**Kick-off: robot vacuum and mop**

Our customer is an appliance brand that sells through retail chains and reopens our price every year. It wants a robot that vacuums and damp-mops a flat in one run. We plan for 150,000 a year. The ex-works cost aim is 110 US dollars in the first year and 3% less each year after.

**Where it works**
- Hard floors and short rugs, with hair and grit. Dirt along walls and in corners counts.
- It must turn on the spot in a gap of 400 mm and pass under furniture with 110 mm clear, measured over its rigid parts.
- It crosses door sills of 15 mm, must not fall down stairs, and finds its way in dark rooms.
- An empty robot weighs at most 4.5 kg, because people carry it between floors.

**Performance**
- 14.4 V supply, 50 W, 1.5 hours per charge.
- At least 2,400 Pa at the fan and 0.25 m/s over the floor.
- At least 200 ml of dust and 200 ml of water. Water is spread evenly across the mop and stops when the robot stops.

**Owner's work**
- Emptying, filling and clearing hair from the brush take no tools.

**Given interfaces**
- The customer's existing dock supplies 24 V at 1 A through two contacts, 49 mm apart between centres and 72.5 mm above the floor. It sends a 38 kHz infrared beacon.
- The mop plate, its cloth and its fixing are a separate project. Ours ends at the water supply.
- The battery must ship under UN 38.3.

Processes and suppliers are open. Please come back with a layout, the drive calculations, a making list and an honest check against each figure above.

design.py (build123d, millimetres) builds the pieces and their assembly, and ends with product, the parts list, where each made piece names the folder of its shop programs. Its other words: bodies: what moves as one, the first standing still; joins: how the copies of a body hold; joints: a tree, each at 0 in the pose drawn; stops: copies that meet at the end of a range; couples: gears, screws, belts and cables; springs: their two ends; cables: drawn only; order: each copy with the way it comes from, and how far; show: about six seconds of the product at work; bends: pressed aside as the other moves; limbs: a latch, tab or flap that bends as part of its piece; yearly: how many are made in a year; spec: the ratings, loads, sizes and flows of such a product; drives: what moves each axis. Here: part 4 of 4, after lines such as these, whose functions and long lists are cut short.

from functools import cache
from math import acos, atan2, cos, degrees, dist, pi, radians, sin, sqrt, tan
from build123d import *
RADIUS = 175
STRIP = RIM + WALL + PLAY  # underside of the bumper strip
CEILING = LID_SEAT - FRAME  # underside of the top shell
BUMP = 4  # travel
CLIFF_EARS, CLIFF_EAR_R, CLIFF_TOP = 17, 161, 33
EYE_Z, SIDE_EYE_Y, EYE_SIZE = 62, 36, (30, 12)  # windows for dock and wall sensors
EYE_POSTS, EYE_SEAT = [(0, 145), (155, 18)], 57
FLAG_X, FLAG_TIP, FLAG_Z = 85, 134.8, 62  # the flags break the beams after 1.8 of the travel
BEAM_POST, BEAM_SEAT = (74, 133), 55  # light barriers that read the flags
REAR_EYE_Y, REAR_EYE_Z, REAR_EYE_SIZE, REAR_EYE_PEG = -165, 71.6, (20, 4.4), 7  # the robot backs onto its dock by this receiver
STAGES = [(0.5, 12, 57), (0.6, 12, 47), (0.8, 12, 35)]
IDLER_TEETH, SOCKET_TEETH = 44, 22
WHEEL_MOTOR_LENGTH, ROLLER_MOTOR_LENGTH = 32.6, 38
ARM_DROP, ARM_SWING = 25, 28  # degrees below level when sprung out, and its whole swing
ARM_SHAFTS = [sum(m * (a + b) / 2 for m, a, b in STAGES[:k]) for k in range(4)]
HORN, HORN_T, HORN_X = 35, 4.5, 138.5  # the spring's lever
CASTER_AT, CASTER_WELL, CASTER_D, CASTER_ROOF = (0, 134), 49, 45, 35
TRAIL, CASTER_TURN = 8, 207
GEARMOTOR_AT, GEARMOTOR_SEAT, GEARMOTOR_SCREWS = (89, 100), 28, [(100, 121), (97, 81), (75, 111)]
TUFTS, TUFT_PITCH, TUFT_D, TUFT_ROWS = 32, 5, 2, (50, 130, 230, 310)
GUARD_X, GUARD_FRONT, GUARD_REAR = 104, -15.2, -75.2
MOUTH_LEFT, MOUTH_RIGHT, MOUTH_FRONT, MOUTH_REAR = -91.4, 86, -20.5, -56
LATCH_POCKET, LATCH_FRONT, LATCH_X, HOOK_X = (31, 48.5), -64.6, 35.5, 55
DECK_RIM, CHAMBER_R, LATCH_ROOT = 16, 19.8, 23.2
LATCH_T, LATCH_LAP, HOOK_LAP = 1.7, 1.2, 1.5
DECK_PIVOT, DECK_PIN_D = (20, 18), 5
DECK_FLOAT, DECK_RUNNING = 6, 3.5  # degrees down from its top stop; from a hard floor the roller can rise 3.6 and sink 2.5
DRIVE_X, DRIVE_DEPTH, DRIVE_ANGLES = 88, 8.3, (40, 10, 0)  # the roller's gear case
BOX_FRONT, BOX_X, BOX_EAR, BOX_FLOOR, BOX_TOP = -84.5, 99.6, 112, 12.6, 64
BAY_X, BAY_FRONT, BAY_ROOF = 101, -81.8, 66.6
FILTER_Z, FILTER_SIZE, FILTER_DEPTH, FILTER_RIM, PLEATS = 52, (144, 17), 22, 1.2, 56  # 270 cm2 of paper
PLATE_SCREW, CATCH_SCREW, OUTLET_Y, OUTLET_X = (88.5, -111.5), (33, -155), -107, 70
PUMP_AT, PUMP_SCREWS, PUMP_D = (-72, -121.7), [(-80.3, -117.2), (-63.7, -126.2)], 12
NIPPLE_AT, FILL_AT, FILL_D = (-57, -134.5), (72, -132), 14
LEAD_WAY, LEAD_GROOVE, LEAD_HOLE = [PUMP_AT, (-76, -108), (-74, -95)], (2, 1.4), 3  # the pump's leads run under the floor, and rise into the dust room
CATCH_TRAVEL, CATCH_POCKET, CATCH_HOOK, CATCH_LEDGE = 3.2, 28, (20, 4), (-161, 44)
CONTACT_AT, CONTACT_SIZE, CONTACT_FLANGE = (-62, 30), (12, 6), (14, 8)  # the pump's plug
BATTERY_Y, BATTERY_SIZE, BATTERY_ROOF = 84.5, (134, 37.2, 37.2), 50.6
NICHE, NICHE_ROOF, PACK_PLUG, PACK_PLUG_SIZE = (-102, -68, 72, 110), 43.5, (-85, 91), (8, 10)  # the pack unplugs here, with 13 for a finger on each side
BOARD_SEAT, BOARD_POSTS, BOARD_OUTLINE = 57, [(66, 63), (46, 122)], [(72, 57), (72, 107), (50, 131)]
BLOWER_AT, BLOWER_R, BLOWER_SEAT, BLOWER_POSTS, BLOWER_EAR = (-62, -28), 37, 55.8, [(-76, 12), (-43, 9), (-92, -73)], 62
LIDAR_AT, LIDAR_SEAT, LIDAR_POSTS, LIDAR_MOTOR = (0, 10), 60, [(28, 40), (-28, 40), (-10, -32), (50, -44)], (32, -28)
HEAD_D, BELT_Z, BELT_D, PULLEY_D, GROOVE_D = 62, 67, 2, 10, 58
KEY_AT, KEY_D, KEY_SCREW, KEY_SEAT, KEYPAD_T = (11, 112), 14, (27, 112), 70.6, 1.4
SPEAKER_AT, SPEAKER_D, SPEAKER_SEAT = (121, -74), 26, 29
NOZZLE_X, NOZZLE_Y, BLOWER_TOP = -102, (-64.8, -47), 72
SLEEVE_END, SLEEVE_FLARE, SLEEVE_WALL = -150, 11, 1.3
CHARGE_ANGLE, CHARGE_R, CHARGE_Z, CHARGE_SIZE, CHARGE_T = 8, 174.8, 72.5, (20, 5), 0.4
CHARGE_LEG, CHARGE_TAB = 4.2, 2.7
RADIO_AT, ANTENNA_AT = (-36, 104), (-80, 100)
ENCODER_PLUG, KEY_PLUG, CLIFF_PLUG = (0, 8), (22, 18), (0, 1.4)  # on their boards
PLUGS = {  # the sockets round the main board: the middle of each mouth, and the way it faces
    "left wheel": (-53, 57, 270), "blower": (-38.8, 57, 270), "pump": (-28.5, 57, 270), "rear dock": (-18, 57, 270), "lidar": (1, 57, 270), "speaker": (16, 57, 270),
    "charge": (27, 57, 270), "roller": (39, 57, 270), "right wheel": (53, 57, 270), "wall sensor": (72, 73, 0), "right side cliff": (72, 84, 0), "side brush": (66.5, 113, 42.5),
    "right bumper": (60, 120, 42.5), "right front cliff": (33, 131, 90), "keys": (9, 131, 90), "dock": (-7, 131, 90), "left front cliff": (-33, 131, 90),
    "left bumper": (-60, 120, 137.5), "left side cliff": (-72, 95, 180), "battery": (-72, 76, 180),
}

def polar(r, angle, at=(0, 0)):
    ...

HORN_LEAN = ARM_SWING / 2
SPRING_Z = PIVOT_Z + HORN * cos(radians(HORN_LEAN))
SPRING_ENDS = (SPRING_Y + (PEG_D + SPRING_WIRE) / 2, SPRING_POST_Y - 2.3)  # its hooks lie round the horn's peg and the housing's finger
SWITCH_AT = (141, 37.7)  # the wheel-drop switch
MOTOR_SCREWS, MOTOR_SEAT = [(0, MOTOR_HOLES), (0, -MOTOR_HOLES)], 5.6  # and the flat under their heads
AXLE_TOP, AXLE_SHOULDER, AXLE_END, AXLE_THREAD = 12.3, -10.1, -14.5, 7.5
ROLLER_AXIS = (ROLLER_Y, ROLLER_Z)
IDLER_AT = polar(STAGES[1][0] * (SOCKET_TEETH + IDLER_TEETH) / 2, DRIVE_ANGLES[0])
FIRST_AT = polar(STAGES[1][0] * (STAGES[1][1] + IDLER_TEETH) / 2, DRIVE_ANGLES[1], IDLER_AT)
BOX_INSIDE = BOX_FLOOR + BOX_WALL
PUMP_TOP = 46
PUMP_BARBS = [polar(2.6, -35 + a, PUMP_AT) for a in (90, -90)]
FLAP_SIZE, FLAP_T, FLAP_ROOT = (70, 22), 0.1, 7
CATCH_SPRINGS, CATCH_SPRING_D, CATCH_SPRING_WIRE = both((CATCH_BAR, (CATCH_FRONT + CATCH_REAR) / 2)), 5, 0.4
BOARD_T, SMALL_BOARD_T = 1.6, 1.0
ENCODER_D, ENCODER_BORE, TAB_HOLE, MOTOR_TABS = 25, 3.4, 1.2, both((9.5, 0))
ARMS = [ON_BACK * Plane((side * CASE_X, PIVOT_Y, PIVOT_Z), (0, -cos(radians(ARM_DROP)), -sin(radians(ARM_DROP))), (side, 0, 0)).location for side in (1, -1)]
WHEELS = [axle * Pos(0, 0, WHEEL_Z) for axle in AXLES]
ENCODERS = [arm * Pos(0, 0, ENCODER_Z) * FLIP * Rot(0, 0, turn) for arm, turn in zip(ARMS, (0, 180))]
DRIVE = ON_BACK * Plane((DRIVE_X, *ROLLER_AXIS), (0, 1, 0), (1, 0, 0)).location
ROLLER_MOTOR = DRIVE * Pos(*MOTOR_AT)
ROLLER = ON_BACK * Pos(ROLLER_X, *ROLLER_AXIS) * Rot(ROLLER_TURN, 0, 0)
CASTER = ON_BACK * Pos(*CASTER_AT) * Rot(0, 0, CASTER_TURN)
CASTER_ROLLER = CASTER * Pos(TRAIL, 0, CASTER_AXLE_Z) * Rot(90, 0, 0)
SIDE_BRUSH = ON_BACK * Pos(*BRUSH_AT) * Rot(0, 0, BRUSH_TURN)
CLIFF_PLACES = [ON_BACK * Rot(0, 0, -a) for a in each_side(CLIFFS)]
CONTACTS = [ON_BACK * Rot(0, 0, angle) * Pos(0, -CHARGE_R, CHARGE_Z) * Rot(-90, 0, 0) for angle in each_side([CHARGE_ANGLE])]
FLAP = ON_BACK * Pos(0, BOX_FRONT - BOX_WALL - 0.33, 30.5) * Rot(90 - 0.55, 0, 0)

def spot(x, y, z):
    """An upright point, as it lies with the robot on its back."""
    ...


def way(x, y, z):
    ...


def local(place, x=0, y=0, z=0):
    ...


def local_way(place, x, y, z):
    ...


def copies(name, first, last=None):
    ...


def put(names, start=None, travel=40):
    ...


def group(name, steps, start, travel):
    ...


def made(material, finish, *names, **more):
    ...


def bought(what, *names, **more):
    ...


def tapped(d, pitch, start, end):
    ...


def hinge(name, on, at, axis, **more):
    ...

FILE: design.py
def mesh(follower, driver, teeth_follower, teeth_driver, between):
    return {"follows": follower, "drive": driver, "ratio": -teeth_driver / teeth_follower, "between": between}


ABOVE, BELOW, AHEAD, BEHIND, RIGHT, LEFT = way(0, 0, 1), way(0, 0, -1), way(0, 1, 0), way(0, -1, 0), way(1, 0, 0), way(-1, 0, 0)
WHITE, BLACK, SMOKED, GEAR_WHITE = "#e9e7e3 plastic", "#151517 plastic", "#6b675c clear", "#f2eee0 plastic"

MOTOR_THREADS = [tapped(2.5, 0.45, (x, y, 0), (x, y, -4.2)) for x, y in MOTOR_SCREWS]
WHEEL_MOTOR = "brushed DC motor 365, 12 V 4 W, 5000 rpm, stall 25 mN m"
ROLLER_MOTOR_NAME = "brushed DC motor 385, 14.4 V 12 W, 12000 rpm, stall 45 mN m"
GEARMOTOR = "DC gear motor 12 V 2 W, 45:1, 180 rpm, grooved hexagon shaft"
BLOWER = "brushless blower motor 14.4 V 30 W, 17000 rpm, 2700 Pa, with driver, PWM input and speed output"
LIDAR = "360 degree lidar 5 V 2 W, 8 m, with its motor and round belt"

pieces = {
    **made("ABS", WHITE, "Chassis", "Bottom cover", "Top shell", "Top lid", "Turret cap", "Bumper", "Bumper strip", "Hub cap",
           "Right wheel housing", "Left wheel housing", "Brush deck", "Brush guard", "Duct"),
    **made("PC", WHITE, "Wheel hub"),
    **made("PBT-GF30", WHITE, "Right gear case", "Left gear case", "Gear lid"),
    **made("PA6-GF30", BLACK, "Roller gear case", "Roller gear lid"),
    **made("ABS", "#55504b plastic", "Roller core"),
    **made("ABS", "#4a4b47 plastic", "Box catch"),
    **made("PC", BLACK, "Cliff window", "Front window", "Side window", "Rear window"),
    **made("PC", "#77746a plastic", "Box body"),  # smoked and half clear
    **made("PC", "#77746a plastic", "Channel plate", set=True),
    **made("PC", SMOKED, "Box top", set=True),
    **made("PC", SMOKED, "Dust lid", "Pump cover", "Catch cover"),
    **made("acetal (POM)", GEAR_WHITE, "First gear", "Socket gear"),
    **made("acetal (POM)", WHITE, "Caster body"),
    **made("acetal (POM)", "#b9bcbf plastic", "Roller drive end", "Roller idle end", "Bearing block"),
    **made("acetal (POM)", BLACK, "Caster hub"),
    **made("PA6-GF30", GEAR_WHITE, "Second gear", "Output gear", "Idler"),
    **made("TPE", "black rubber", "Tyre", "Caster tread", "Exhaust sleeve", "Guard lip", "Lid seal"),
    **made("TPE", "#8d99a1 plastic", "Roller blade"),
    **made("TPU", WHITE, "Side brush"),
    **made("silicone", "#c9ccce plastic", "Keypad", "Fill plug"),
    **made("silicone", "#c9ccce plastic", "Throat", flexible=True),
    **made("foam", "#2a2a2a plastic", "Filter gasket", "Throat gasket", "Blower gasket", "Battery pad", "Cliff baffle"),
    **made("PET", "#e2e0db plastic", "Label"),
    **made("PET", "clear", "Inlet flap", flexible=True),
    **made("brass C360", "brass", "Pinion"),
    **made("brass C260", "nickel", "Charging contact", set=True),
    **made("case-hardening steel 16MnCr5", "blackened steel", "Axle", threads=[tapped(3, 0.5, (0, 0, AXLE_END), (0, 0, AXLE_END + AXLE_THREAD))]),
    **made("cold-heading steel C10C", "zinc steel", "Caster stem"),
    **made("mild steel S235", "zinc steel", "Counterweight"),
    **made("stainless steel 304", "stainless steel", "Guard wire", "Catch spring"),
    **made("spring steel", "zinc steel", "Suspension spring"),
    **made("stainless spring steel 301", "stainless steel", "Bumper spring", flexible=True),
    **made("FR4", "green", "Main board", "Button board", "Cliff board", "Encoder board"),
    **bought("TAPPING 2.9x13", "Cover screw", "Shell screw"),
    **bought("TAPPING 2.9x9.5", "Leaf screw", "Sensor screw", "Housing screw", "Gearmotor screw", "Duct screw", "Blower screw", "Lidar screw"),
    **bought("TAPPING 1.9x9.5", "Switch screw"),
    **bought("TAPPING 2.2x9.5", "Cliff screw", "Case screw", "Turret screw"),
    **bought("TAPPING 2.2x6.5", "Board screw", "Button screw", "Strip screw", "Drive screw", "Box screw"),
    **bought("ISO7045 M2.5x5", "Motor screw"),  # both machine screws come with a patch of threadlocker
    **bought("ISO7045 M3x6", "Axle screw"),
    **bought("ISO7089 M3", "Axle washer"),
    **bought("ISO2338 2x14", "Gear pin"),
    **bought("ISO2338 2x10", "Drive pin"),
    **bought("stainless pin 3 x 36 with a knurled end", "Caster axle", finish="stainless steel", material="stainless steel", grams=2),
    **bought("stainless pin 4 x 12 with a knurled end", "Roller pin", finish="stainless steel", material="stainless steel", grams=1.2),
    **bought("shim ring 6 x 8 x 1", "Bearing spacer", finish="steel", material="steel", grams=0.2),
    **bought("BEARING 686", "Wheel bearing inner", "Wheel bearing outer"),
    **bought("BEARING 684", "Roller bearing inner", "Roller bearing outer"),
    **bought(WHEEL_MOTOR, "Wheel motor", finish="zinc steel", material="steel", grams=42, threads=MOTOR_THREADS),
    **bought(WHEEL_MOTOR, "Wheel armature", finish="copper", material="steel", grams=22),
    **bought(ROLLER_MOTOR_NAME, "Roller motor", finish="zinc steel", material="steel", grams=55, threads=MOTOR_THREADS),
    **bought(ROLLER_MOTOR_NAME, "Roller armature", finish="copper", material="steel", grams=30),
    **bought("eight-pole ferrite encoder magnet 10 x 2", "Encoder magnet", finish="#303030 plastic", material="ferrite", grams=0.7),
    **bought(GEARMOTOR, "Brush gearmotor", finish="#3a3a3c plastic", material="plastic", grams=65),
    **bought(GEARMOTOR, "Brush shaft", finish="brass", material="brass", grams=8),
    **bought(BLOWER, "Blower", finish=BLACK, material="PBT-GF30", grams=125),
    **bought(BLOWER, "Impeller", finish="#3a3a3c plastic", material="PBT-GF30", grams=35),
    **bought(LIDAR, "Lidar base", finish=BLACK, material="ABS", grams=105),
    **bought(LIDAR, "Lidar head", finish="#2b2d31 plastic", material="ABS", grams=64),
    **bought(LIDAR, "Lidar pulley", finish=GEAR_WHITE, material="acetal (POM)", grams=6),
    **bought(LIDAR, "Lidar belt", finish="black rubber", material="rubber", grams=1),
    **bought("lithium-ion battery of eight 18650 cells, 4S2P 14.4 V 6400 mAh with protection board and thermistor", "Battery", finish="#1f5fd0 plastic", material="plastic", grams=400),
    **bought("lever detector switch with long overtravel, operating point 7 +-0.4, overtravel 2.5, 30 V 0.1 A", "Drop switch", finish=BLACK, material="plastic", grams=0.6),
    **bought("slotted photo interrupter, 5 mm gap, 3.3 V", "Light barrier", finish=BLACK, material="plastic", grams=1),
    **bought("twin infrared receiver 38 kHz, 3.3 V", "Dock receiver", finish=BLACK, material="plastic", grams=3),
    **bought("flat twin infrared receiver 38 kHz, 3.3 V", "Rear receiver", finish=BLACK, material="plastic", grams=1),
    **bought("infrared distance sensor 2 to 15 cm, 3.3 V", "Wall sensor", finish=BLACK, material="plastic", grams=3),
    **bought("self-adhesive flex antenna 2.4 GHz with U.FL lead", "Antenna", finish=BLACK, material="plastic", grams=0.5),
    **bought("speaker 26 mm, 8 ohm 1 W", "Speaker", finish="#303030 plastic", material="steel", grams=8),
    **bought("two-pole spring pin connector 2 A", "Spring pins", finish=BLACK, material="plastic", grams=1),
    **bought("two-pole pad connector 2 A", "Pump contacts", finish=BLACK, material="plastic", grams=1),
    **bought("micro diaphragm pump 5 V 0.5 W with check valves", "Pump", finish="#9aa0a4 plastic", material="plastic", grams=12),
    **bought("two-part polyurethane potting resin", "Lead potting", finish="#dfe3df plastic", material="plastic", grams=0.01),
    **bought("six-pole plug with snap-in panel socket, 3 mm pitch, 5 A a pole", "Battery plug", finish=GEAR_WHITE, material="PA6", grams=3),
    **bought("pleated filter cassette E11 with mesh and pull tab, 144 x 17 x 22", "Filter", finish="#f4f4f0 plastic", material="paper", grams=18),
    **bought("nylon bristle bundle 0.15 x 50", "Bristle bundle", finish="#e4e2d8 plastic", material="PA6", grams=0.4, flexible=True),
    **bought("nylon bristle tufts 0.15 x 12 with their wire anchors, row of 32", "Bristle row", finish=BLACK, material="PA6", grams=2.5),
}

bodies = {
    "frame": ["Chassis-1"],
    "bumper": ["Bumper-1", "Bumper strip-1", "Front window-1", "Side window-1", *copies("Strip screw", 8)],
    "caster": ["Caster body-1", "Caster axle-1"],
    "caster roller": ["Caster hub-1", "Caster tread-1"],
    "side brush": ["Brush shaft-1", "Side brush-1", *copies("Bristle bundle", 3)],
    "deck": ["Brush deck-1", "Roller gear case-1", "Roller gear lid-1", "Roller motor-1", "Bearing block-1", "Brush guard-1", "Guard lip-1", *copies("Guard wire", 2),
             *copies("Drive screw", 5), *copies("Motor screw", 5, 6), *copies("Drive pin", 2), *copies("Roller bearing outer", 2)],
    "roller": ["Roller core-1", "Roller drive end-1", "Roller idle end-1", "Roller pin-1", "Socket gear-1", *copies("Roller blade", 2), *copies("Bristle row", 4), *copies("Roller bearing inner", 2)],
    "roller idler": ["Idler-1"],
    "roller first gear": ["First gear-3"],
    "roller rotor": ["Roller armature-1", "Pinion-3"],
    "fan": ["Impeller-1"],
    "lidar": ["Lidar head-1"],
    "lidar rotor": ["Lidar pulley-1"],
    "box": ["Box body-1", "Box top-1", "Dust lid-1", "Lid seal-1", "Throat gasket-1", "Lead potting-1", "Fill plug-1", "Filter-1", "Inlet flap-1", "Pump-1", "Pump contacts-1", "Pump cover-1", "Channel plate-1", "Catch cover-1",
            *copies("Catch spring", 2), *copies("Box screw", 6)],
    "box catch": ["Box catch-1"],
}

joins = [
    ["Label-1", "Bottom cover-1", "glue"], ["Top lid-1", "Top shell-1", "glue"], ["Speaker-1", "Chassis-1", "glue"], ["Antenna-1", "Top shell-1", "glue"], ["Battery pad-1", "Chassis-1", "glue"],
    ["Filter gasket-1", "Chassis-1", "glue"], ["Blower gasket-1", "Duct-1", "glue"], ["Duct-1", "Chassis-1", "glue"], ["Spring pins-1", "Chassis-1", "press"],
    ["Throat-1", "Chassis-1", "press"], ["Exhaust sleeve-1", "Blower-1", "press"],  # soft push fits
    *[[name, "Top shell-1", "stake"] for name in copies("Charging contact", 2)],
    ["Front window-1", "Bumper-1", "glue"], ["Side window-1", "Bumper-1", "glue"], ["Rear window-1", "Top shell-1", "press"], ["Rear receiver-1", "Chassis-1", "glue"],
    *[[name, "Chassis-1", "glue"] for name in copies("Counterweight", 2)],  # against rattling; the bottom cover shuts them in
    ["Caster stem-1", "Chassis-1", "snap"], ["Caster axle-1", "Caster body-1", "press"], ["Caster tread-1", "Caster hub-1", "overmould"],
    *[["Side brush-1", name, "overmould"] for name in copies("Bristle bundle", 3)], ["Side brush-1", "Brush shaft-1", "snap"],
    *[[name, "Roller gear case-1", "press"] for name in copies("Drive pin", 2)],
    ["Pinion-3", "Roller armature-1", "press"], ["Roller bearing outer-1", "Roller gear lid-1", "press"], ["Roller bearing outer-2", "Bearing block-1", "press"],
    ["Roller bearing inner-1", "Socket gear-1", "press"], ["Roller bearing inner-2", "Roller pin-1", "press"], ["Roller pin-1", "Roller idle end-1", "press"],
    *[[name, "Roller core-1", "press"] for name in ("Roller drive end-1", "Roller idle end-1")], *[[name, "Roller core-1", "glue"] for name in copies("Roller blade", 2)],
    *[[name, "Roller core-1", "press"] for name in copies("Bristle row", 4)],  # each tuft is folded over a wire anchor and driven into its own hole
    *[[name, "Brush guard-1", "glue"] for name in copies("Guard wire", 2)],
    ["Guard lip-1", "Brush guard-1", "overmould"], ["Brush guard-1", "Brush deck-1", "snap"],
    ["Box top-1", "Box body-1", "weld"], ["Channel plate-1", "Box body-1", "weld"],  # ultrasonic
    ["Lid seal-1", "Dust lid-1", "overmould"],
    ["Lid seal-1", "Box body-1", "press"], ["Fill plug-1", "Box top-1", "press"], ["Filter-1", "Box body-1", "press"],  # push fits that a hand opens again
    *[[name, "Box body-1", "glue"] for name in ("Throat gasket-1", "Lead potting-1")], ["Pump contacts-1", "Box body-1", "press"],
    ["Inlet flap-1", "Box body-1", "glue"],  # along its top edge only
    ["Battery plug-1", "Chassis-1", "snap"], *[[f"Cliff baffle-{n}", f"Cliff window-{n}", "glue"] for n in range(1, 5)],
]

joints = [
    {"name": "bumper", "type": "slide", "on": "frame", "moves": "bumper", "at": spot(0, RADIUS, 50), "axis": BEHIND, "range": [0, BUMP]},
    hinge("caster", "frame", local(CASTER, z=CASTER_ROOF), ABOVE),
    hinge("caster roller", "caster", local(CASTER_ROLLER), local_way(CASTER_ROLLER, 0, 0, 1)),
    hinge("side brush", "frame", local(SIDE_BRUSH, z=GEARMOTOR_SEAT), ABOVE),
    hinge("deck", "frame", spot(0, *DECK_PIVOT), RIGHT, range=[0, DECK_FLOAT], holds_by="load"),  # upright it sinks onto the floor by its weight, and a rug lifts it
    hinge("roller", "deck", local(ROLLER), LEFT),
    hinge("roller idler", "deck", local(DRIVE, *IDLER_AT, 6), LEFT),
    hinge("roller first gear", "deck", local(DRIVE, *FIRST_AT, 5), LEFT),
    hinge("roller rotor", "deck", local(ROLLER_MOTOR), LEFT),
    hinge("fan", "frame", spot(*BLOWER_AT, BLOWER_TOP), ABOVE),
    hinge("lidar", "frame", spot(*LIDAR_AT, BELT_Z), ABOVE),
    hinge("lidar rotor", "frame", spot(*LIDAR_MOTOR, BELT_Z), ABOVE),
    {"name": "box", "type": "slide", "on": "frame", "moves": "box", "at": spot(0, -120, STRIP), "axis": BEHIND, "range": [0, 95], "comes_out": True, "after": {"box catch": CATCH_TRAVEL}},
    {"name": "box catch", "type": "slide", "on": "box", "moves": "box catch", "at": spot(0, CATCH_SPRINGS[0][1], 40), "axis": BELOW, "range": [0, CATCH_TRAVEL]},
]

stops = [
    {"joint": "bumper", "at": 0, "between": ["Bumper-1", "Chassis-1"]},
    {"joint": "bumper", "at": BUMP, "between": ["Bumper-1", "Chassis-1"]},
    {"joint": "deck", "at": 0, "between": ["Brush deck-1", "Chassis-1"]},
    {"joint": "deck", "at": DECK_FLOAT, "between": ["Brush deck-1", "Bottom cover-1"]},
    {"joint": "box catch", "at": 0, "between": ["Box catch-1", "Box top-1"]},
    {"joint": "box catch", "at": CATCH_TRAVEL, "between": ["Box catch-1", "Catch cover-1"]},
]

couples = [
    mesh("roller idler", "roller", IDLER_TEETH, SOCKET_TEETH, ["Idler-1", "Socket gear-1"]),
    mesh("roller first gear", "roller idler", STAGES[1][1], IDLER_TEETH, ["First gear-3", "Idler-1"]),
    mesh("roller rotor", "roller first gear", *STAGES[0][1:], ["Pinion-3", "First gear-3"]),
    {"follows": "lidar rotor", "drive": "lidar", "between": ["Lidar pulley-1", "Lidar head-1"], "belt": "Lidar belt-1"},
]

# Wheels 54:1, roller 8.7:1, side brush 45:1, lidar 5.8:1.
drives = [
    {"joint": "roller", "by": ["Roller motor-1", "Roller armature-1"], "rated": 0.06, "peak": 0.17, "speed": 7800},
    {"joint": "side brush", "by": ["Brush gearmotor-1", "Brush shaft-1"], "rated": 0.04, "peak": 0.15, "speed": 1080},
    {"joint": "fan", "by": ["Blower-1", "Impeller-1"], "rated": 0.014, "peak": 0.03, "speed": 102000},
    {"joint": "lidar", "by": ["Lidar base-1", "Lidar pulley-1"], "rated": 0.005, "peak": 0.02, "speed": 1800},
]

limbs = [
    {"name": f"{hand} latch", "of": "Brush guard-1", "box": [[x0, GUARD_REAR + 0.5, 7], [x1, LATCH_FRONT - 2, LATCH_ROOT]],
     "at": spot(side * LATCH_X, LATCH_FRONT - 5, LATCH_ROOT), "axis": way(0, side, 0), "range": [0, 7]}
    for hand, side in (("right", 1), ("left", -1)) for x0, x1 in [sorted((side * (LATCH_X - LATCH_T), side * (LATCH_X + LATCH_LAP + 1.6)))]
] + [{"name": "flap", "of": "Inlet flap-1", "box": [[-FLAP_SIZE[0], -FLAP_SIZE[1], -1], [FLAP_SIZE[0], FLAP_ROOT, 1]], "at": local(FLAP, 0, FLAP_ROOT, FLAP_T / 2), "axis": LEFT, "range": [0, 35]}]

springs = [{"copy": f"Catch spring-{k + 1}", "from": ["box", spot(x, y, BOX_FLOOR)], "to": ["box catch", spot(x, y, CATCH_POCKET)]} for k, (x, y) in enumerate(CATCH_SPRINGS)]
wheel_modules = []

for k, (hand, side) in enumerate((("right", 1), ("left", -1))):
    n, arm, outward, inward = k + 1, ARMS[k], way(side, 0, 0), way(-side, 0, 0)
    case, housing = f"{hand.title()} gear case-1", f"{hand.title()} wheel housing-1"
    pins, motor_screws, case_screws = copies("Gear pin", 2 * n - 1, 2 * n), copies("Motor screw", 2 * n - 1, 2 * n), copies("Case screw", 3 * n - 2, 3 * n)
    races, rings = copies("Wheel bearing inner", 2 * n - 1, 2 * n), copies("Wheel bearing outer", 2 * n - 1, 2 * n)
    bodies |= {
        f"{hand} arm": [case, f"Gear lid-{n}", f"Wheel motor-{n}", f"Encoder board-{n}", *pins, *motor_screws, *case_screws, *rings],
        f"{hand} wheel": [f"{name}-{n}" for name in ("Wheel hub", "Tyre", "Hub cap", "Axle", "Output gear", "Bearing spacer", "Axle washer", "Axle screw")] + races,
        f"{hand} second gear": [f"Second gear-{n}"],
        f"{hand} first gear": [f"First gear-{n}"],
        f"{hand} rotor": [f"Wheel armature-{n}", f"Pinion-{n}", f"Encoder magnet-{n}"],
    }
    joins += [[f"Tyre-{n}", f"Wheel hub-{n}", "overmould"], [f"Hub cap-{n}", f"Wheel hub-{n}", "snap"], [f"Pinion-{n}", f"Wheel armature-{n}", "press"],
              [f"Encoder magnet-{n}", f"Wheel armature-{n}", "glue"], [f"Encoder board-{n}", f"Wheel motor-{n}", "solder"],
              *[[name, case, "press"] for name in pins + rings]]
    joints += [
        hinge(f"{hand} arm", "frame", local(arm), LEFT, range=[0, ARM_SWING]),
        hinge(f"{hand} wheel", f"{hand} arm", local(WHEELS[k]), LEFT),
        hinge(f"{hand} second gear", f"{hand} arm", local(arm, ARM_SHAFTS[2], 0, 8), LEFT),
        hinge(f"{hand} first gear", f"{hand} arm", local(arm, ARM_SHAFTS[1], 0, 5), LEFT),
        hinge(f"{hand} rotor", f"{hand} arm", local(arm), LEFT),
    ]
    stops += [{"joint": f"{hand} arm", "at": at, "between": [case, housing]} for at in (0, ARM_SWING)]
    couples += [
        mesh(f"{hand} second gear", f"{hand} wheel", *STAGES[2][1:], [f"Second gear-{n}", f"Output gear-{n}"]),
        mesh(f"{hand} first gear", f"{hand} second gear", *STAGES[1][1:], [f"First gear-{n}", f"Second gear-{n}"]),
        mesh(f"{hand} rotor", f"{hand} first gear", *STAGES[0][1:], [f"Pinion-{n}", f"First gear-{n}"]),
    ]
    drives.append({"joint": f"{hand} wheel", "by": [f"Wheel motor-{n}", f"Wheel armature-{n}"], "rated": 0.25, "peak": 0.9, "speed": 490})
    springs.append({"copy": f"Suspension spring-{n}", "from": [f"{hand} arm", spot(side * HORN_X, SPRING_ENDS[0], SPRING_Z)],
                    "to": ["frame", spot(side * HORN_X, SPRING_ENDS[1], SPRING_Z)]})
    wheel_modules += [
        {"group": f"{hand} arm", "steps": [
            put(case), put([races[0], rings[0]], outward), put(f"Bearing spacer-{n}", inward), put([races[1], rings[1]], inward), put(pins, outward),
            *group(f"{hand} motor", [put([f"Wheel motor-{n}", f"Wheel armature-{n}"]), put(f"Pinion-{n}", outward, 10), put(f"Encoder board-{n}", inward, 10), put(f"Encoder magnet-{n}", inward, 10)], inward, 40),
            # Pins and teeth are greased before the lid goes on
            put(motor_screws, outward), *[put(f"{name}-{n}", outward) for name in ("First gear", "Second gear", "Output gear", "Axle", "Gear lid")], put(case_screws, outward),
            *group(f"{hand} wheel", [put(f"Wheel hub-{n}"), put(f"Tyre-{n}", inward, 25)], inward, 70),  # the tyre is moulded on
            *[put(f"{name}-{n}", inward, 60) for name in ("Axle washer", "Axle screw", "Hub cap")],
        ]},
        *group(f"{hand} wheel module", [
            put(housing), put(f"Drop switch-{n}", ABOVE), put(f"Switch screw-{n}", ABOVE),
            {**put(f"@{hand} arm", BELOW, 70), "turn": {"at": local(arm), "axis": LEFT, "angle": HORN_LEAN}},
            put(f"Suspension spring-{n}", ABOVE),  # it is hooked on the finger, and stretched over the peg
        ], ABOVE, 110),
        put([f"Housing screw-{n + 2 * i}" for i in range(3)], ABOVE, 60),
    ]

order = [
    put("Chassis-1"), put("Battery plug-1", BELOW, 60),
    put(copies("Cliff window", 4), ABOVE, 70), put(copies("Cliff baffle", 4), ABOVE, 50), put(copies("Cliff board", 4), ABOVE, 50), put(copies("Cliff screw", 8), ABOVE, 60),
    *wheel_modules,
    # The caster's tread is moulded on
    *group("caster", [put("Caster body-1"), put("Caster stem-1", BELOW, 50), *group("caster roller", [put("Caster hub-1"), put("Caster tread-1", local_way(CASTER_ROLLER, 0, 0, 1), 30)], BELOW, 40),
                      put("Caster axle-1", local_way(CASTER, 0, -1, 0), 45)], BELOW, 70),
    *group("deck", [
        put("Brush deck-1"),
        *group("roller drive", [
            put("Roller gear case-1"), put(copies("Drive pin", 2), RIGHT),
            *group("roller motor", [put(["Roller motor-1", "Roller armature-1"]), put("Pinion-3", RIGHT, 10)], LEFT, 20),
            # Pins, teeth and the socket gear's journal are greased before the lid goes on
            put(copies("Motor screw", 5, 6), RIGHT), put("First gear-3", RIGHT), put("Socket gear-1", RIGHT), put("Idler-1", RIGHT),
            *group("roller lid", [put("Roller gear lid-1"), put(["Roller bearing inner-1", "Roller bearing outer-1"], LEFT, 10)], RIGHT, 20),
            put(copies("Drive screw", 3), RIGHT),
        ], RIGHT, 60),
        put(copies("Drive screw", 4, 5), RIGHT),
    ], BELOW, 80),
    put("Throat-1", BEHIND, 120), put("Filter gasket-1", BEHIND, 100), put("Spring pins-1", BEHIND, 110),
    put(["Brush gearmotor-1", "Brush shaft-1"], ABOVE, 70), put(copies("Gearmotor screw", 3), ABOVE, 60),
    put("Duct-1", ABOVE), put(copies("Duct screw", 2), ABOVE), put("Blower gasket-1", ABOVE), put(["Blower-1", "Impeller-1"], ABOVE), put(copies("Blower screw", 3), ABOVE),
    put("Exhaust sleeve-1", LEFT, 15),
    put("Speaker-1", ABOVE, 70), put("Bumper spring-1", ABOVE), put(copies("Leaf screw", 2), ABOVE),
    put([*copies("Light barrier", 2), "Dock receiver-1", "Rear receiver-1", "Wall sensor-1"], ABOVE), put(copies("Sensor screw", 4), ABOVE),
    put("Main board-1", ABOVE), put(copies("Board screw", 4), ABOVE),
    put(["Lidar base-1", "Lidar head-1", "Lidar pulley-1", "Lidar belt-1"], ABOVE), put(copies("Lidar screw", 4), ABOVE, 50),
    *group("bumper", [put("Bumper-1"), put("Front window-1", BEHIND, 20), put("Side window-1", LEFT, 20)], ABOVE, 80),
    # The top's three leads have loops: they are plugged in while it stands 90 over the chassis
    *group("top", [
        put("Top shell-1"), put("Rear window-1", BEHIND, 15), *[put(f"Charging contact-{k + 1}", local_way(place, 0, 0, -1), 15) for k, place in enumerate(CONTACTS)], put("Keypad-1", BELOW), put("Button board-1", BELOW), put(copies("Button screw", 2), BELOW),
        put("Antenna-1", BELOW), put("Top lid-1", ABOVE), put("Turret cap-1", ABOVE), put(copies("Turret screw", 4), BELOW),
    ], ABOVE, 90),
    put(copies("Shell screw", 8), BELOW, 100),
    put("Bumper strip-1", BELOW, 60), put(copies("Strip screw", 8), BELOW, 60),
    put("Battery pad-1", BELOW, 80), put("Battery-1", BELOW, 80), put(copies("Counterweight", 2), BELOW, 60),
    {"group": "box", "steps": [
        put("Box body-1"), put("Pump-1", BELOW, 50), put("Pump contacts-1", AHEAD, 15), put("Inlet flap-1", ABOVE, 50),
        {"put": ["Lead potting-1"], "in_place": "poured"}, put("Box top-1", ABOVE, 20),
        put("Channel plate-1", BELOW), put("Pump cover-1", BELOW), put(copies("Box screw", 4), BELOW),
        put("Filter-1", AHEAD, 20), put("Throat gasket-1", AHEAD, 15), put("Fill plug-1", ABOVE, 20),
        *group("dust lid", [put("Dust lid-1"), put("Lid seal-1", BELOW, 10)], ABOVE, 20),  # the seal is moulded on
    ]},
    put("Bottom cover-1", BELOW, 60), put(copies("Cover screw", 8), BELOW, 60), put("Label-1", BELOW),
    put("@box", BEHIND, 110),
    put("Box catch-1", BELOW, 70), put(copies("Catch spring", 2), BELOW), put("Catch cover-1", BELOW), put(copies("Box screw", 5, 6), BELOW),
    *group("side brush", [put(copies("Bristle bundle", 3)), put("Side brush-1", ABOVE, 30)], BELOW, 50),  # moulded over its bristles
    {"group": "roller", "steps": [
        put("Roller core-1"), *[put(f"Roller blade-{k + 1}", local_way(ROLLER * Rot(turn, 0, 0), 0, 0, 1), 15) for k, turn in enumerate((0, 180))],
        *[put(f"Bristle row-{k + 1}", local_way(ROLLER * Rot(turn, 0, 0), 0, 0, 1), 15) for k, turn in enumerate(TUFT_ROWS)],
        put("Roller drive end-1", RIGHT, 15), put("Roller idle end-1", LEFT, 15), put("Roller pin-1", LEFT, 15),
        *group("block", [put("Bearing block-1"), put(["Roller bearing inner-2", "Roller bearing outer-2"], RIGHT, 10)], LEFT, 15),
    ]},
    {"put": ["@roller"], "turn": {"at": spot(DRIVE_X + 2, *ROLLER_AXIS), "axis": BEHIND, "angle": 6}, "path": [way(-5, 0, -0.5), way(0, 0, -70)]},
    {"group": "guard", "steps": [put("Brush guard-1"), put("Guard lip-1", BELOW, 15), put(copies("Guard wire", 2), ABOVE, 25)]},  # the lip is moulded on
    {"put": ["@guard"], "turn": {"at": spot(0, GUARD_FRONT, DECK_RIM), "axis": RIGHT, "angle": 8}, "path": [way(0, -1.3, 0), way(0, 0, -60)]},
]


RED, DARK, YELLOW, BLUE, PALE, GREEN, HOSE = "#c0281e", "#1b1b1b", "#d9b520", "#2a56b0", "#e8e8e8", "#2f8a3c", "#dfe3df"
PAIR, TRIO, QUAD, FIVE, SIX = [(RED, DARK, YELLOW, BLUE, PALE, GREEN)[:n] for n in range(2, 7)]


def leads(colours, d, *points, body="frame", last=None):
    """A bundle of wires through upright points; its far end may lie on another body."""
    ends = [Vector(spot(*point)) for point in points]
    runs = [Vector(), *((b - a) / (b - a).length ** 2 for a, b in zip(ends, ends[1:])), Vector()]
    owners = [body] * (len(ends) - 2) + [last or body] * 2
    across, sections = runs[1].cross(Vector(0, 0.01, 1)), []
    for end, before, after in zip(ends, runs, runs[1:]):
        along = (before + after).normalized()
        across -= along * across.dot(along)
        sections.append(Plane(end, across, along))
    count = len(colours)
    lays = [polar(d / 2 / sin(pi / count), 360 * k / count) for k in range(count)] if count > 1 else [(0, 0)]
    return [{"d": d, "finish": colour + " plastic", "through": [[owner, list(at.from_local_coords(lay)), list(at.z_dir)] for owner, at in zip(owners, sections)]}
            for colour, lay in zip(colours, lays)]


def plug(name, aside=0):
    """The two points by which a cable leaves a socket of the main board."""
    x, y, facing = PLUGS[name]
    return [(*polar(out, facing, polar(aside, facing + 90, (x, y))), BOARD_SEAT + BOARD_T + 2.6) for out in (-3, 3)]


def upright(place, x=0, y=0, z=0):
    return spot(*local(place, x, y, z))


def mirrored(side, *points):
    return [(side * x, y, z) for x, y, z in points]


CHARGE_LOOP = [(31, 48, 65), (44, 45, 67), (64, 42, 67.5), (86, 36, 68), (96, 18, 68), (84, 2, 68), (68, -12, 68), (78, -34, 68), (66, -56, 68), (34, -66, 68)]  # the pair is 330 long

cables = [
    *leads(FIVE, 1.4, *plug("battery"), (-81, 78, 61), (-84.5, 83.5, 60), (-85, 89, 56), (*PACK_PLUG, 50)),
    *leads(FIVE, 1.4, (*PACK_PLUG, 30), (-85.5, 92.5, 23.5), (-87.5, 98, 19), (*polar(8, 100, (-91, 96)), 17), (*polar(8, 160, (-91, 96)), 17), (-98.5, 87, 17), (-95.5, 78.5, 17), (-86, 76.5, 17),
           (-76, 81, 18), (-BATTERY_SIZE[0] / 2, BATTERY_Y - 1, 20)),  # 80 long: the pack is plugged in before it goes into its bay
    *leads(QUAD, 1.2, *plug("blower"), (-42, 42, 64), (-55, 24, 68), (BLOWER_AT[0] + 2, BLOWER_AT[1] + BLOWER_R, 68)),
    *leads(FIVE, 0.9, *plug("lidar"), (0, 44, 58), (0, LIDAR_AT[1] + 28, 57)),
    *leads(PAIR, 0.9, *plug("pump"), (-33, 45.5, 58), (-43, 35, 53), (-62, 26, 50), (-84, 17, 50), (-90, -10, 49.5), (-92, -40, 49.5), (-102, -54, 49), (-109, -63, 44), (-106, -70, 37),
           (-92, -71, 33), (-72, -72, 30.5), (-65, -73.5, 30), (CONTACT_AT[0], -77.5, CONTACT_AT[1])),
    *leads(PAIR, 0.9, *plug("speaker"), (17, 44, 57), (18, 35, 50.5), (26, 10, 48.5), (52, -17, 49.5), (80, -45, 49.5), (103, -64, 48), (110, -69, 39), (*polar(SPEAKER_D / 2 - 0.8, 160, SPEAKER_AT), SPEAKER_SEAT + 2.5)),
    *leads(TRIO, 0.8, *plug("wall sensor"), (100, 73, 61), (122, 72, 62), (142, 72, 62), (154, 60, 62), (EYE_POSTS[1][0], SIDE_EYE_Y + 11, EYE_Z)),
    *leads(QUAD, 0.8, *plug("dock"), (-7, EYE_POSTS[0][1] + 4, EYE_Z)),
    *leads(QUAD, 0.8, *plug("rear dock"), (-17, 44, 57), (-17, 35, 50.5), (-14, 10, 48.5), (-1, -14, 48.5), (5, -30, 49.5), (7, -41, 56), (7, -48, 65), (5, -62, 68), (0, -72, 71), (0, -86, 71.6),
           (0, -130, 71.6), (0, REAR_EYE_Y + 3.5, REAR_EYE_Z)),
    *leads(SIX, 0.7, *plug("keys"), (8.5, 139, 62), (5, 141.5, 64.5), (1.5, 137, 66), (0, 115, 65.5), (6, 98, 65.5), (24, 92, 65.5), (38, 100, 66), (38, 122, 66), (34, 136, 66.5), (28, 141, 67.5),
           (KEY_PLUG[0] + 0.5, 137, 67.5), (KEY_PLUG[0], KEY_AT[1] + KEY_PLUG[1], KEY_SEAT - BOARD_T - 1.5)),  # 150 long
    *leads([DARK], 1.1, (RADIO_AT[0] + 6, RADIO_AT[1] + 6.5, BOARD_SEAT + BOARD_T + 2), (-33, 110, 65), (-42, 106, 66.5), (-50, 94, 67), (-68, 86, 68), (-92, 82, 68), (-106, 96, 68), (-100, 114, 69),
           (-87, 114, 70.5), (-81, 106, 72), (*ANTENNA_AT, CEILING - 0.4)),  # 140 long
    *leads(PAIR, 1, *plug("side brush"), (76, 120.5, 63), (84, 121, 65), (88.3, 116.5, 66), (*polar(12.2, 90, GEARMOTOR_AT), 66)),
    *leads(QUAD, 0.8, *plug("right side cliff"), (100, 82, 58), (119, 92, 53), (137, 89, 52), *[upright(CLIFF_PLACES[2], 0, CLIFF_EAR_R + CLIFF_PLUG[1], CLIFF_TOP + z) for z in (11, 5)]),
    *leads(QUAD, 0.8, *plug("left side cliff"), (-86, 97, 61), (-100, 96, 58), (-119, 95, 54), (-137, 89, 52), *[upright(CLIFF_PLACES[3], 0, CLIFF_EAR_R + CLIFF_PLUG[1], CLIFF_TOP + z) for z in (11, 5)]),
    *leads(PAIR, 0.6, (*polar(1, 286, PUMP_AT), BOX_INSIDE), *[(*at, BOX_FLOOR + 0.7) for at in (polar(2, 106, PUMP_AT), polar(8, 106, PUMP_AT), LEAD_WAY[1], (-75, -101.5), (-74.3, -97))],
           (*LEAD_WAY[-1], BOX_INSIDE), (*LEAD_WAY[-1], 20), (-68, -95, 28), (CONTACT_AT[0], BOX_FRONT - 4, CONTACT_AT[1]), body="box"),
    *leads([HOSE], 2.2, (*PUMP_BARBS[0], PUMP_TOP), (*PUMP_BARBS[0], PUMP_TOP + 5), (-70, -122.5, 57.5), (-65.5, -128, 60.5), (-59.5, -133, 56), (*NIPPLE_AT, 42), (*NIPPLE_AT, BOX_INSIDE), body="box"),
    *leads([HOSE], 2.2, (*PUMP_BARBS[1], PUMP_TOP), (*PUMP_BARBS[1], PUMP_TOP + 5), (-73, -127.5, 56.5), (-69, -134.5, 57), (-58, -141, 50), (-47, -140, 32), (-46, -139, BOX_INSIDE + 1), body="box"),
]

for k, (hand, side) in enumerate((("right", 1), ("left", -1))):
    colour, tab = (RED, DARK)[k], upright(CONTACTS[k], side * (CHARGE_TAB / 2 - CHARGE_SIZE[0] / 2), 0, CHARGE_LEG)
    cables += [
        *leads(FIVE, 1, *plug(f"{hand} wheel", -side * 1.5), *mirrored(side, (54, 44, 59), (64, 38, 50), (77, 44, 41.5)), *[upright(ENCODERS[k], *ENCODER_PLUG, z) for z in (10, 5.5)], last=f"{hand} arm"),
        *leads(PAIR, 0.8, *plug(f"{hand} wheel", side * 4.5), *mirrored(side, (64, 48, 63), (80, 51, 65), (110, 64, 61), (136, 67, 59), (147.5, 57, 59), (149.2, 38, 59),
                                                                       *[(*polar(5.5, -a, (143.7, 29)), 59) for a in range(0, 181, 45)], (138.2, SWITCH_AT[1] - 3.25, 59))),
        *leads(TRIO, 0.8, *plug(f"{hand} bumper"), *mirrored(side, (70, 125, 60), (77, 127, 58), (FLAG_X - 4, BEAM_POST[1] - 2.5, BEAM_SEAT + 2))),
        *leads(QUAD, 0.8, *plug(f"{hand} front cliff"), *mirrored(side, (36, 146, 59), (45, 153.5, 53)), *[upright(CLIFF_PLACES[k], 0, CLIFF_EAR_R + CLIFF_PLUG[1], CLIFF_TOP + z) for z in (11, 5)]),
        *leads([colour], 1.6, *plug("roller", side * 1.25), (40 + side, 41, 58), (42.5, 19 + 9 * side, 49), *[upright(ROLLER_MOTOR, side * MOTOR_TABS[0][0], y, -ROLLER_MOTOR_LENGTH - z) for y, z in ((4, 6.5), (0, 3.4))], last="deck"),
        *leads([colour], 1.5, *plug("charge", side), *[(x + side, y + side / 2, z + side / 2) for x, y, z in CHARGE_LOOP], (side * 3 + 14, -84, 71.8), (side * 8 + 10, -118, 71.8), (side * 15, -148, 71.8), tab),
    ]

RUNNING = {"right arm": ARM_SWING - 2, "left arm": ARM_SWING - 2, "deck": DECK_RUNNING}

product = {
    "name": "Robot vacuum and mop",
    "yearly": 150000,
    "pieces": pieces,
    "bodies": bodies,
    "joins": joins,
    "joints": joints,
    "stops": stops,
    "couples": couples,
    "drives": drives,
    "springs": springs,
    "limbs": limbs,
    # The throat's folds flex as the deck floats
    "bends": [["Bumper spring-1", "Bumper-1"], ["Throat-1", "Brush deck-1"], *[[name, other] for name in copies("Bristle bundle", 3) for other in ("Tyre-1", "Wheel hub-1", "Hub cap-1")]],
    # Dock, 24 V 1 A: charging contacts, plug "charge" and a fuse, to a BQ24650 charger that works by itself (16.8 V, 1 A, pre-charge for a flat pack, the pack's thermistor).
    # Battery, 14.4 V, fused at 6.3 A, by the battery plug to plug "battery": wheel motors (two DRV8871 bridges, limited to 1 A, plugs "right wheel" and "left wheel"), roller motor
    #   (low-side switch and shunt, cut off at 2.3 A, plug "roller"), side brush motor (low-side switch and shunt, cut off at 0.4 A, plug "side brush")
    #   and blower (load switch, own driver, 2.1 A, plug "blower").
    # 5 V 2 A, from a step-down converter that the battery or the dock feeds: lidar (load switch, 0.4 A and serial line, plug "lidar"), pump (low-side switch, 0.1 A, plug "pump"
    #   and the spring pins) and speaker amplifier (plug "speaker"). The start key or the dock turns the converter on, and the controller holds it on; switched off, the robot takes under 0.2 mA.
    # 3.3 V 0.8 A, from a linear regulator: controller, radio, gyro, wheel encoders and drop switches (in the wheels' plugs), four cliff boards (the controller pulses their LEDs),
    #   two bumper light barriers, wall sensor, front and rear dock receiver and button board, each on the plug of its name.
    # There is no stop button: a key, a dropped wheel, a cliff or a stall makes the controller switch all drivers off.
    "cables": cables,
    "order": order,
    "show": [
        {"move": {**RUNNING, "lidar": 360, "fan": 720, "flap": 35, "caster": 270 - CASTER_TURN}, "seconds": 0.7},
        {"move": {"right wheel": 540, "left wheel": 540, "caster roller": -1350, "roller": 1440, "side brush": 720, "deck": DECK_FLOAT, "lidar": 1440, "fan": 3600}, "seconds": 2, "steady": True},
        {"move": {"bumper": BUMP, "roller": 1620, "side brush": 810, "deck": DECK_RUNNING, "lidar": 1620, "fan": 3960}, "seconds": 0.3, "steady": True},
        {"move": {"bumper": 0, "right wheel": 850, "left wheel": 230, "caster": 360 - CASTER_TURN, "caster roller": -2200, "roller": 2520, "side brush": 1440, "lidar": 2340, "fan": 5760},
         "seconds": 1.3, "steady": True},
        {"move": {"right arm": 0, "left arm": 0, "deck": 0, "flap": 0, "box catch": CATCH_TRAVEL}, "seconds": 0.5},
        {"move": {"box": 70}, "seconds": 0.7},
        {"move": {"box": 0}, "seconds": 0.5},
        {"move": {"box catch": 0}, "seconds": 0.2},
    ],
    "spec": {"size": [2 * RADIUS, 2 * RADIUS, None], "grams": 3800, "volts": 14.4, "watts": 50, "run_hours": 1.5, "flows": [
        {"of": "air", "in": spot(0, MOUTH_REAR - 1, 20), "out": spot(0, BOX_FRONT - 1, 29), "bore": 8},  # from the roller to the box's inlet flap
        {"of": "air", "in": spot(-20, BAY_FRONT + 1, FILTER_Z), "out": spot(SLEEVE_END + 2, -60, BLOWER_EAR), "bore": 4},  # from the filter through the blower to the vents
        {"of": "water", "in": spot(*NIPPLE_AT, BOX_FLOOR + 1), "out": spot(0, OUTLET_Y, BOX_FLOOR - 0.6), "bore": 0.8},  # from the pump's hose to the orifices
    ]},
}
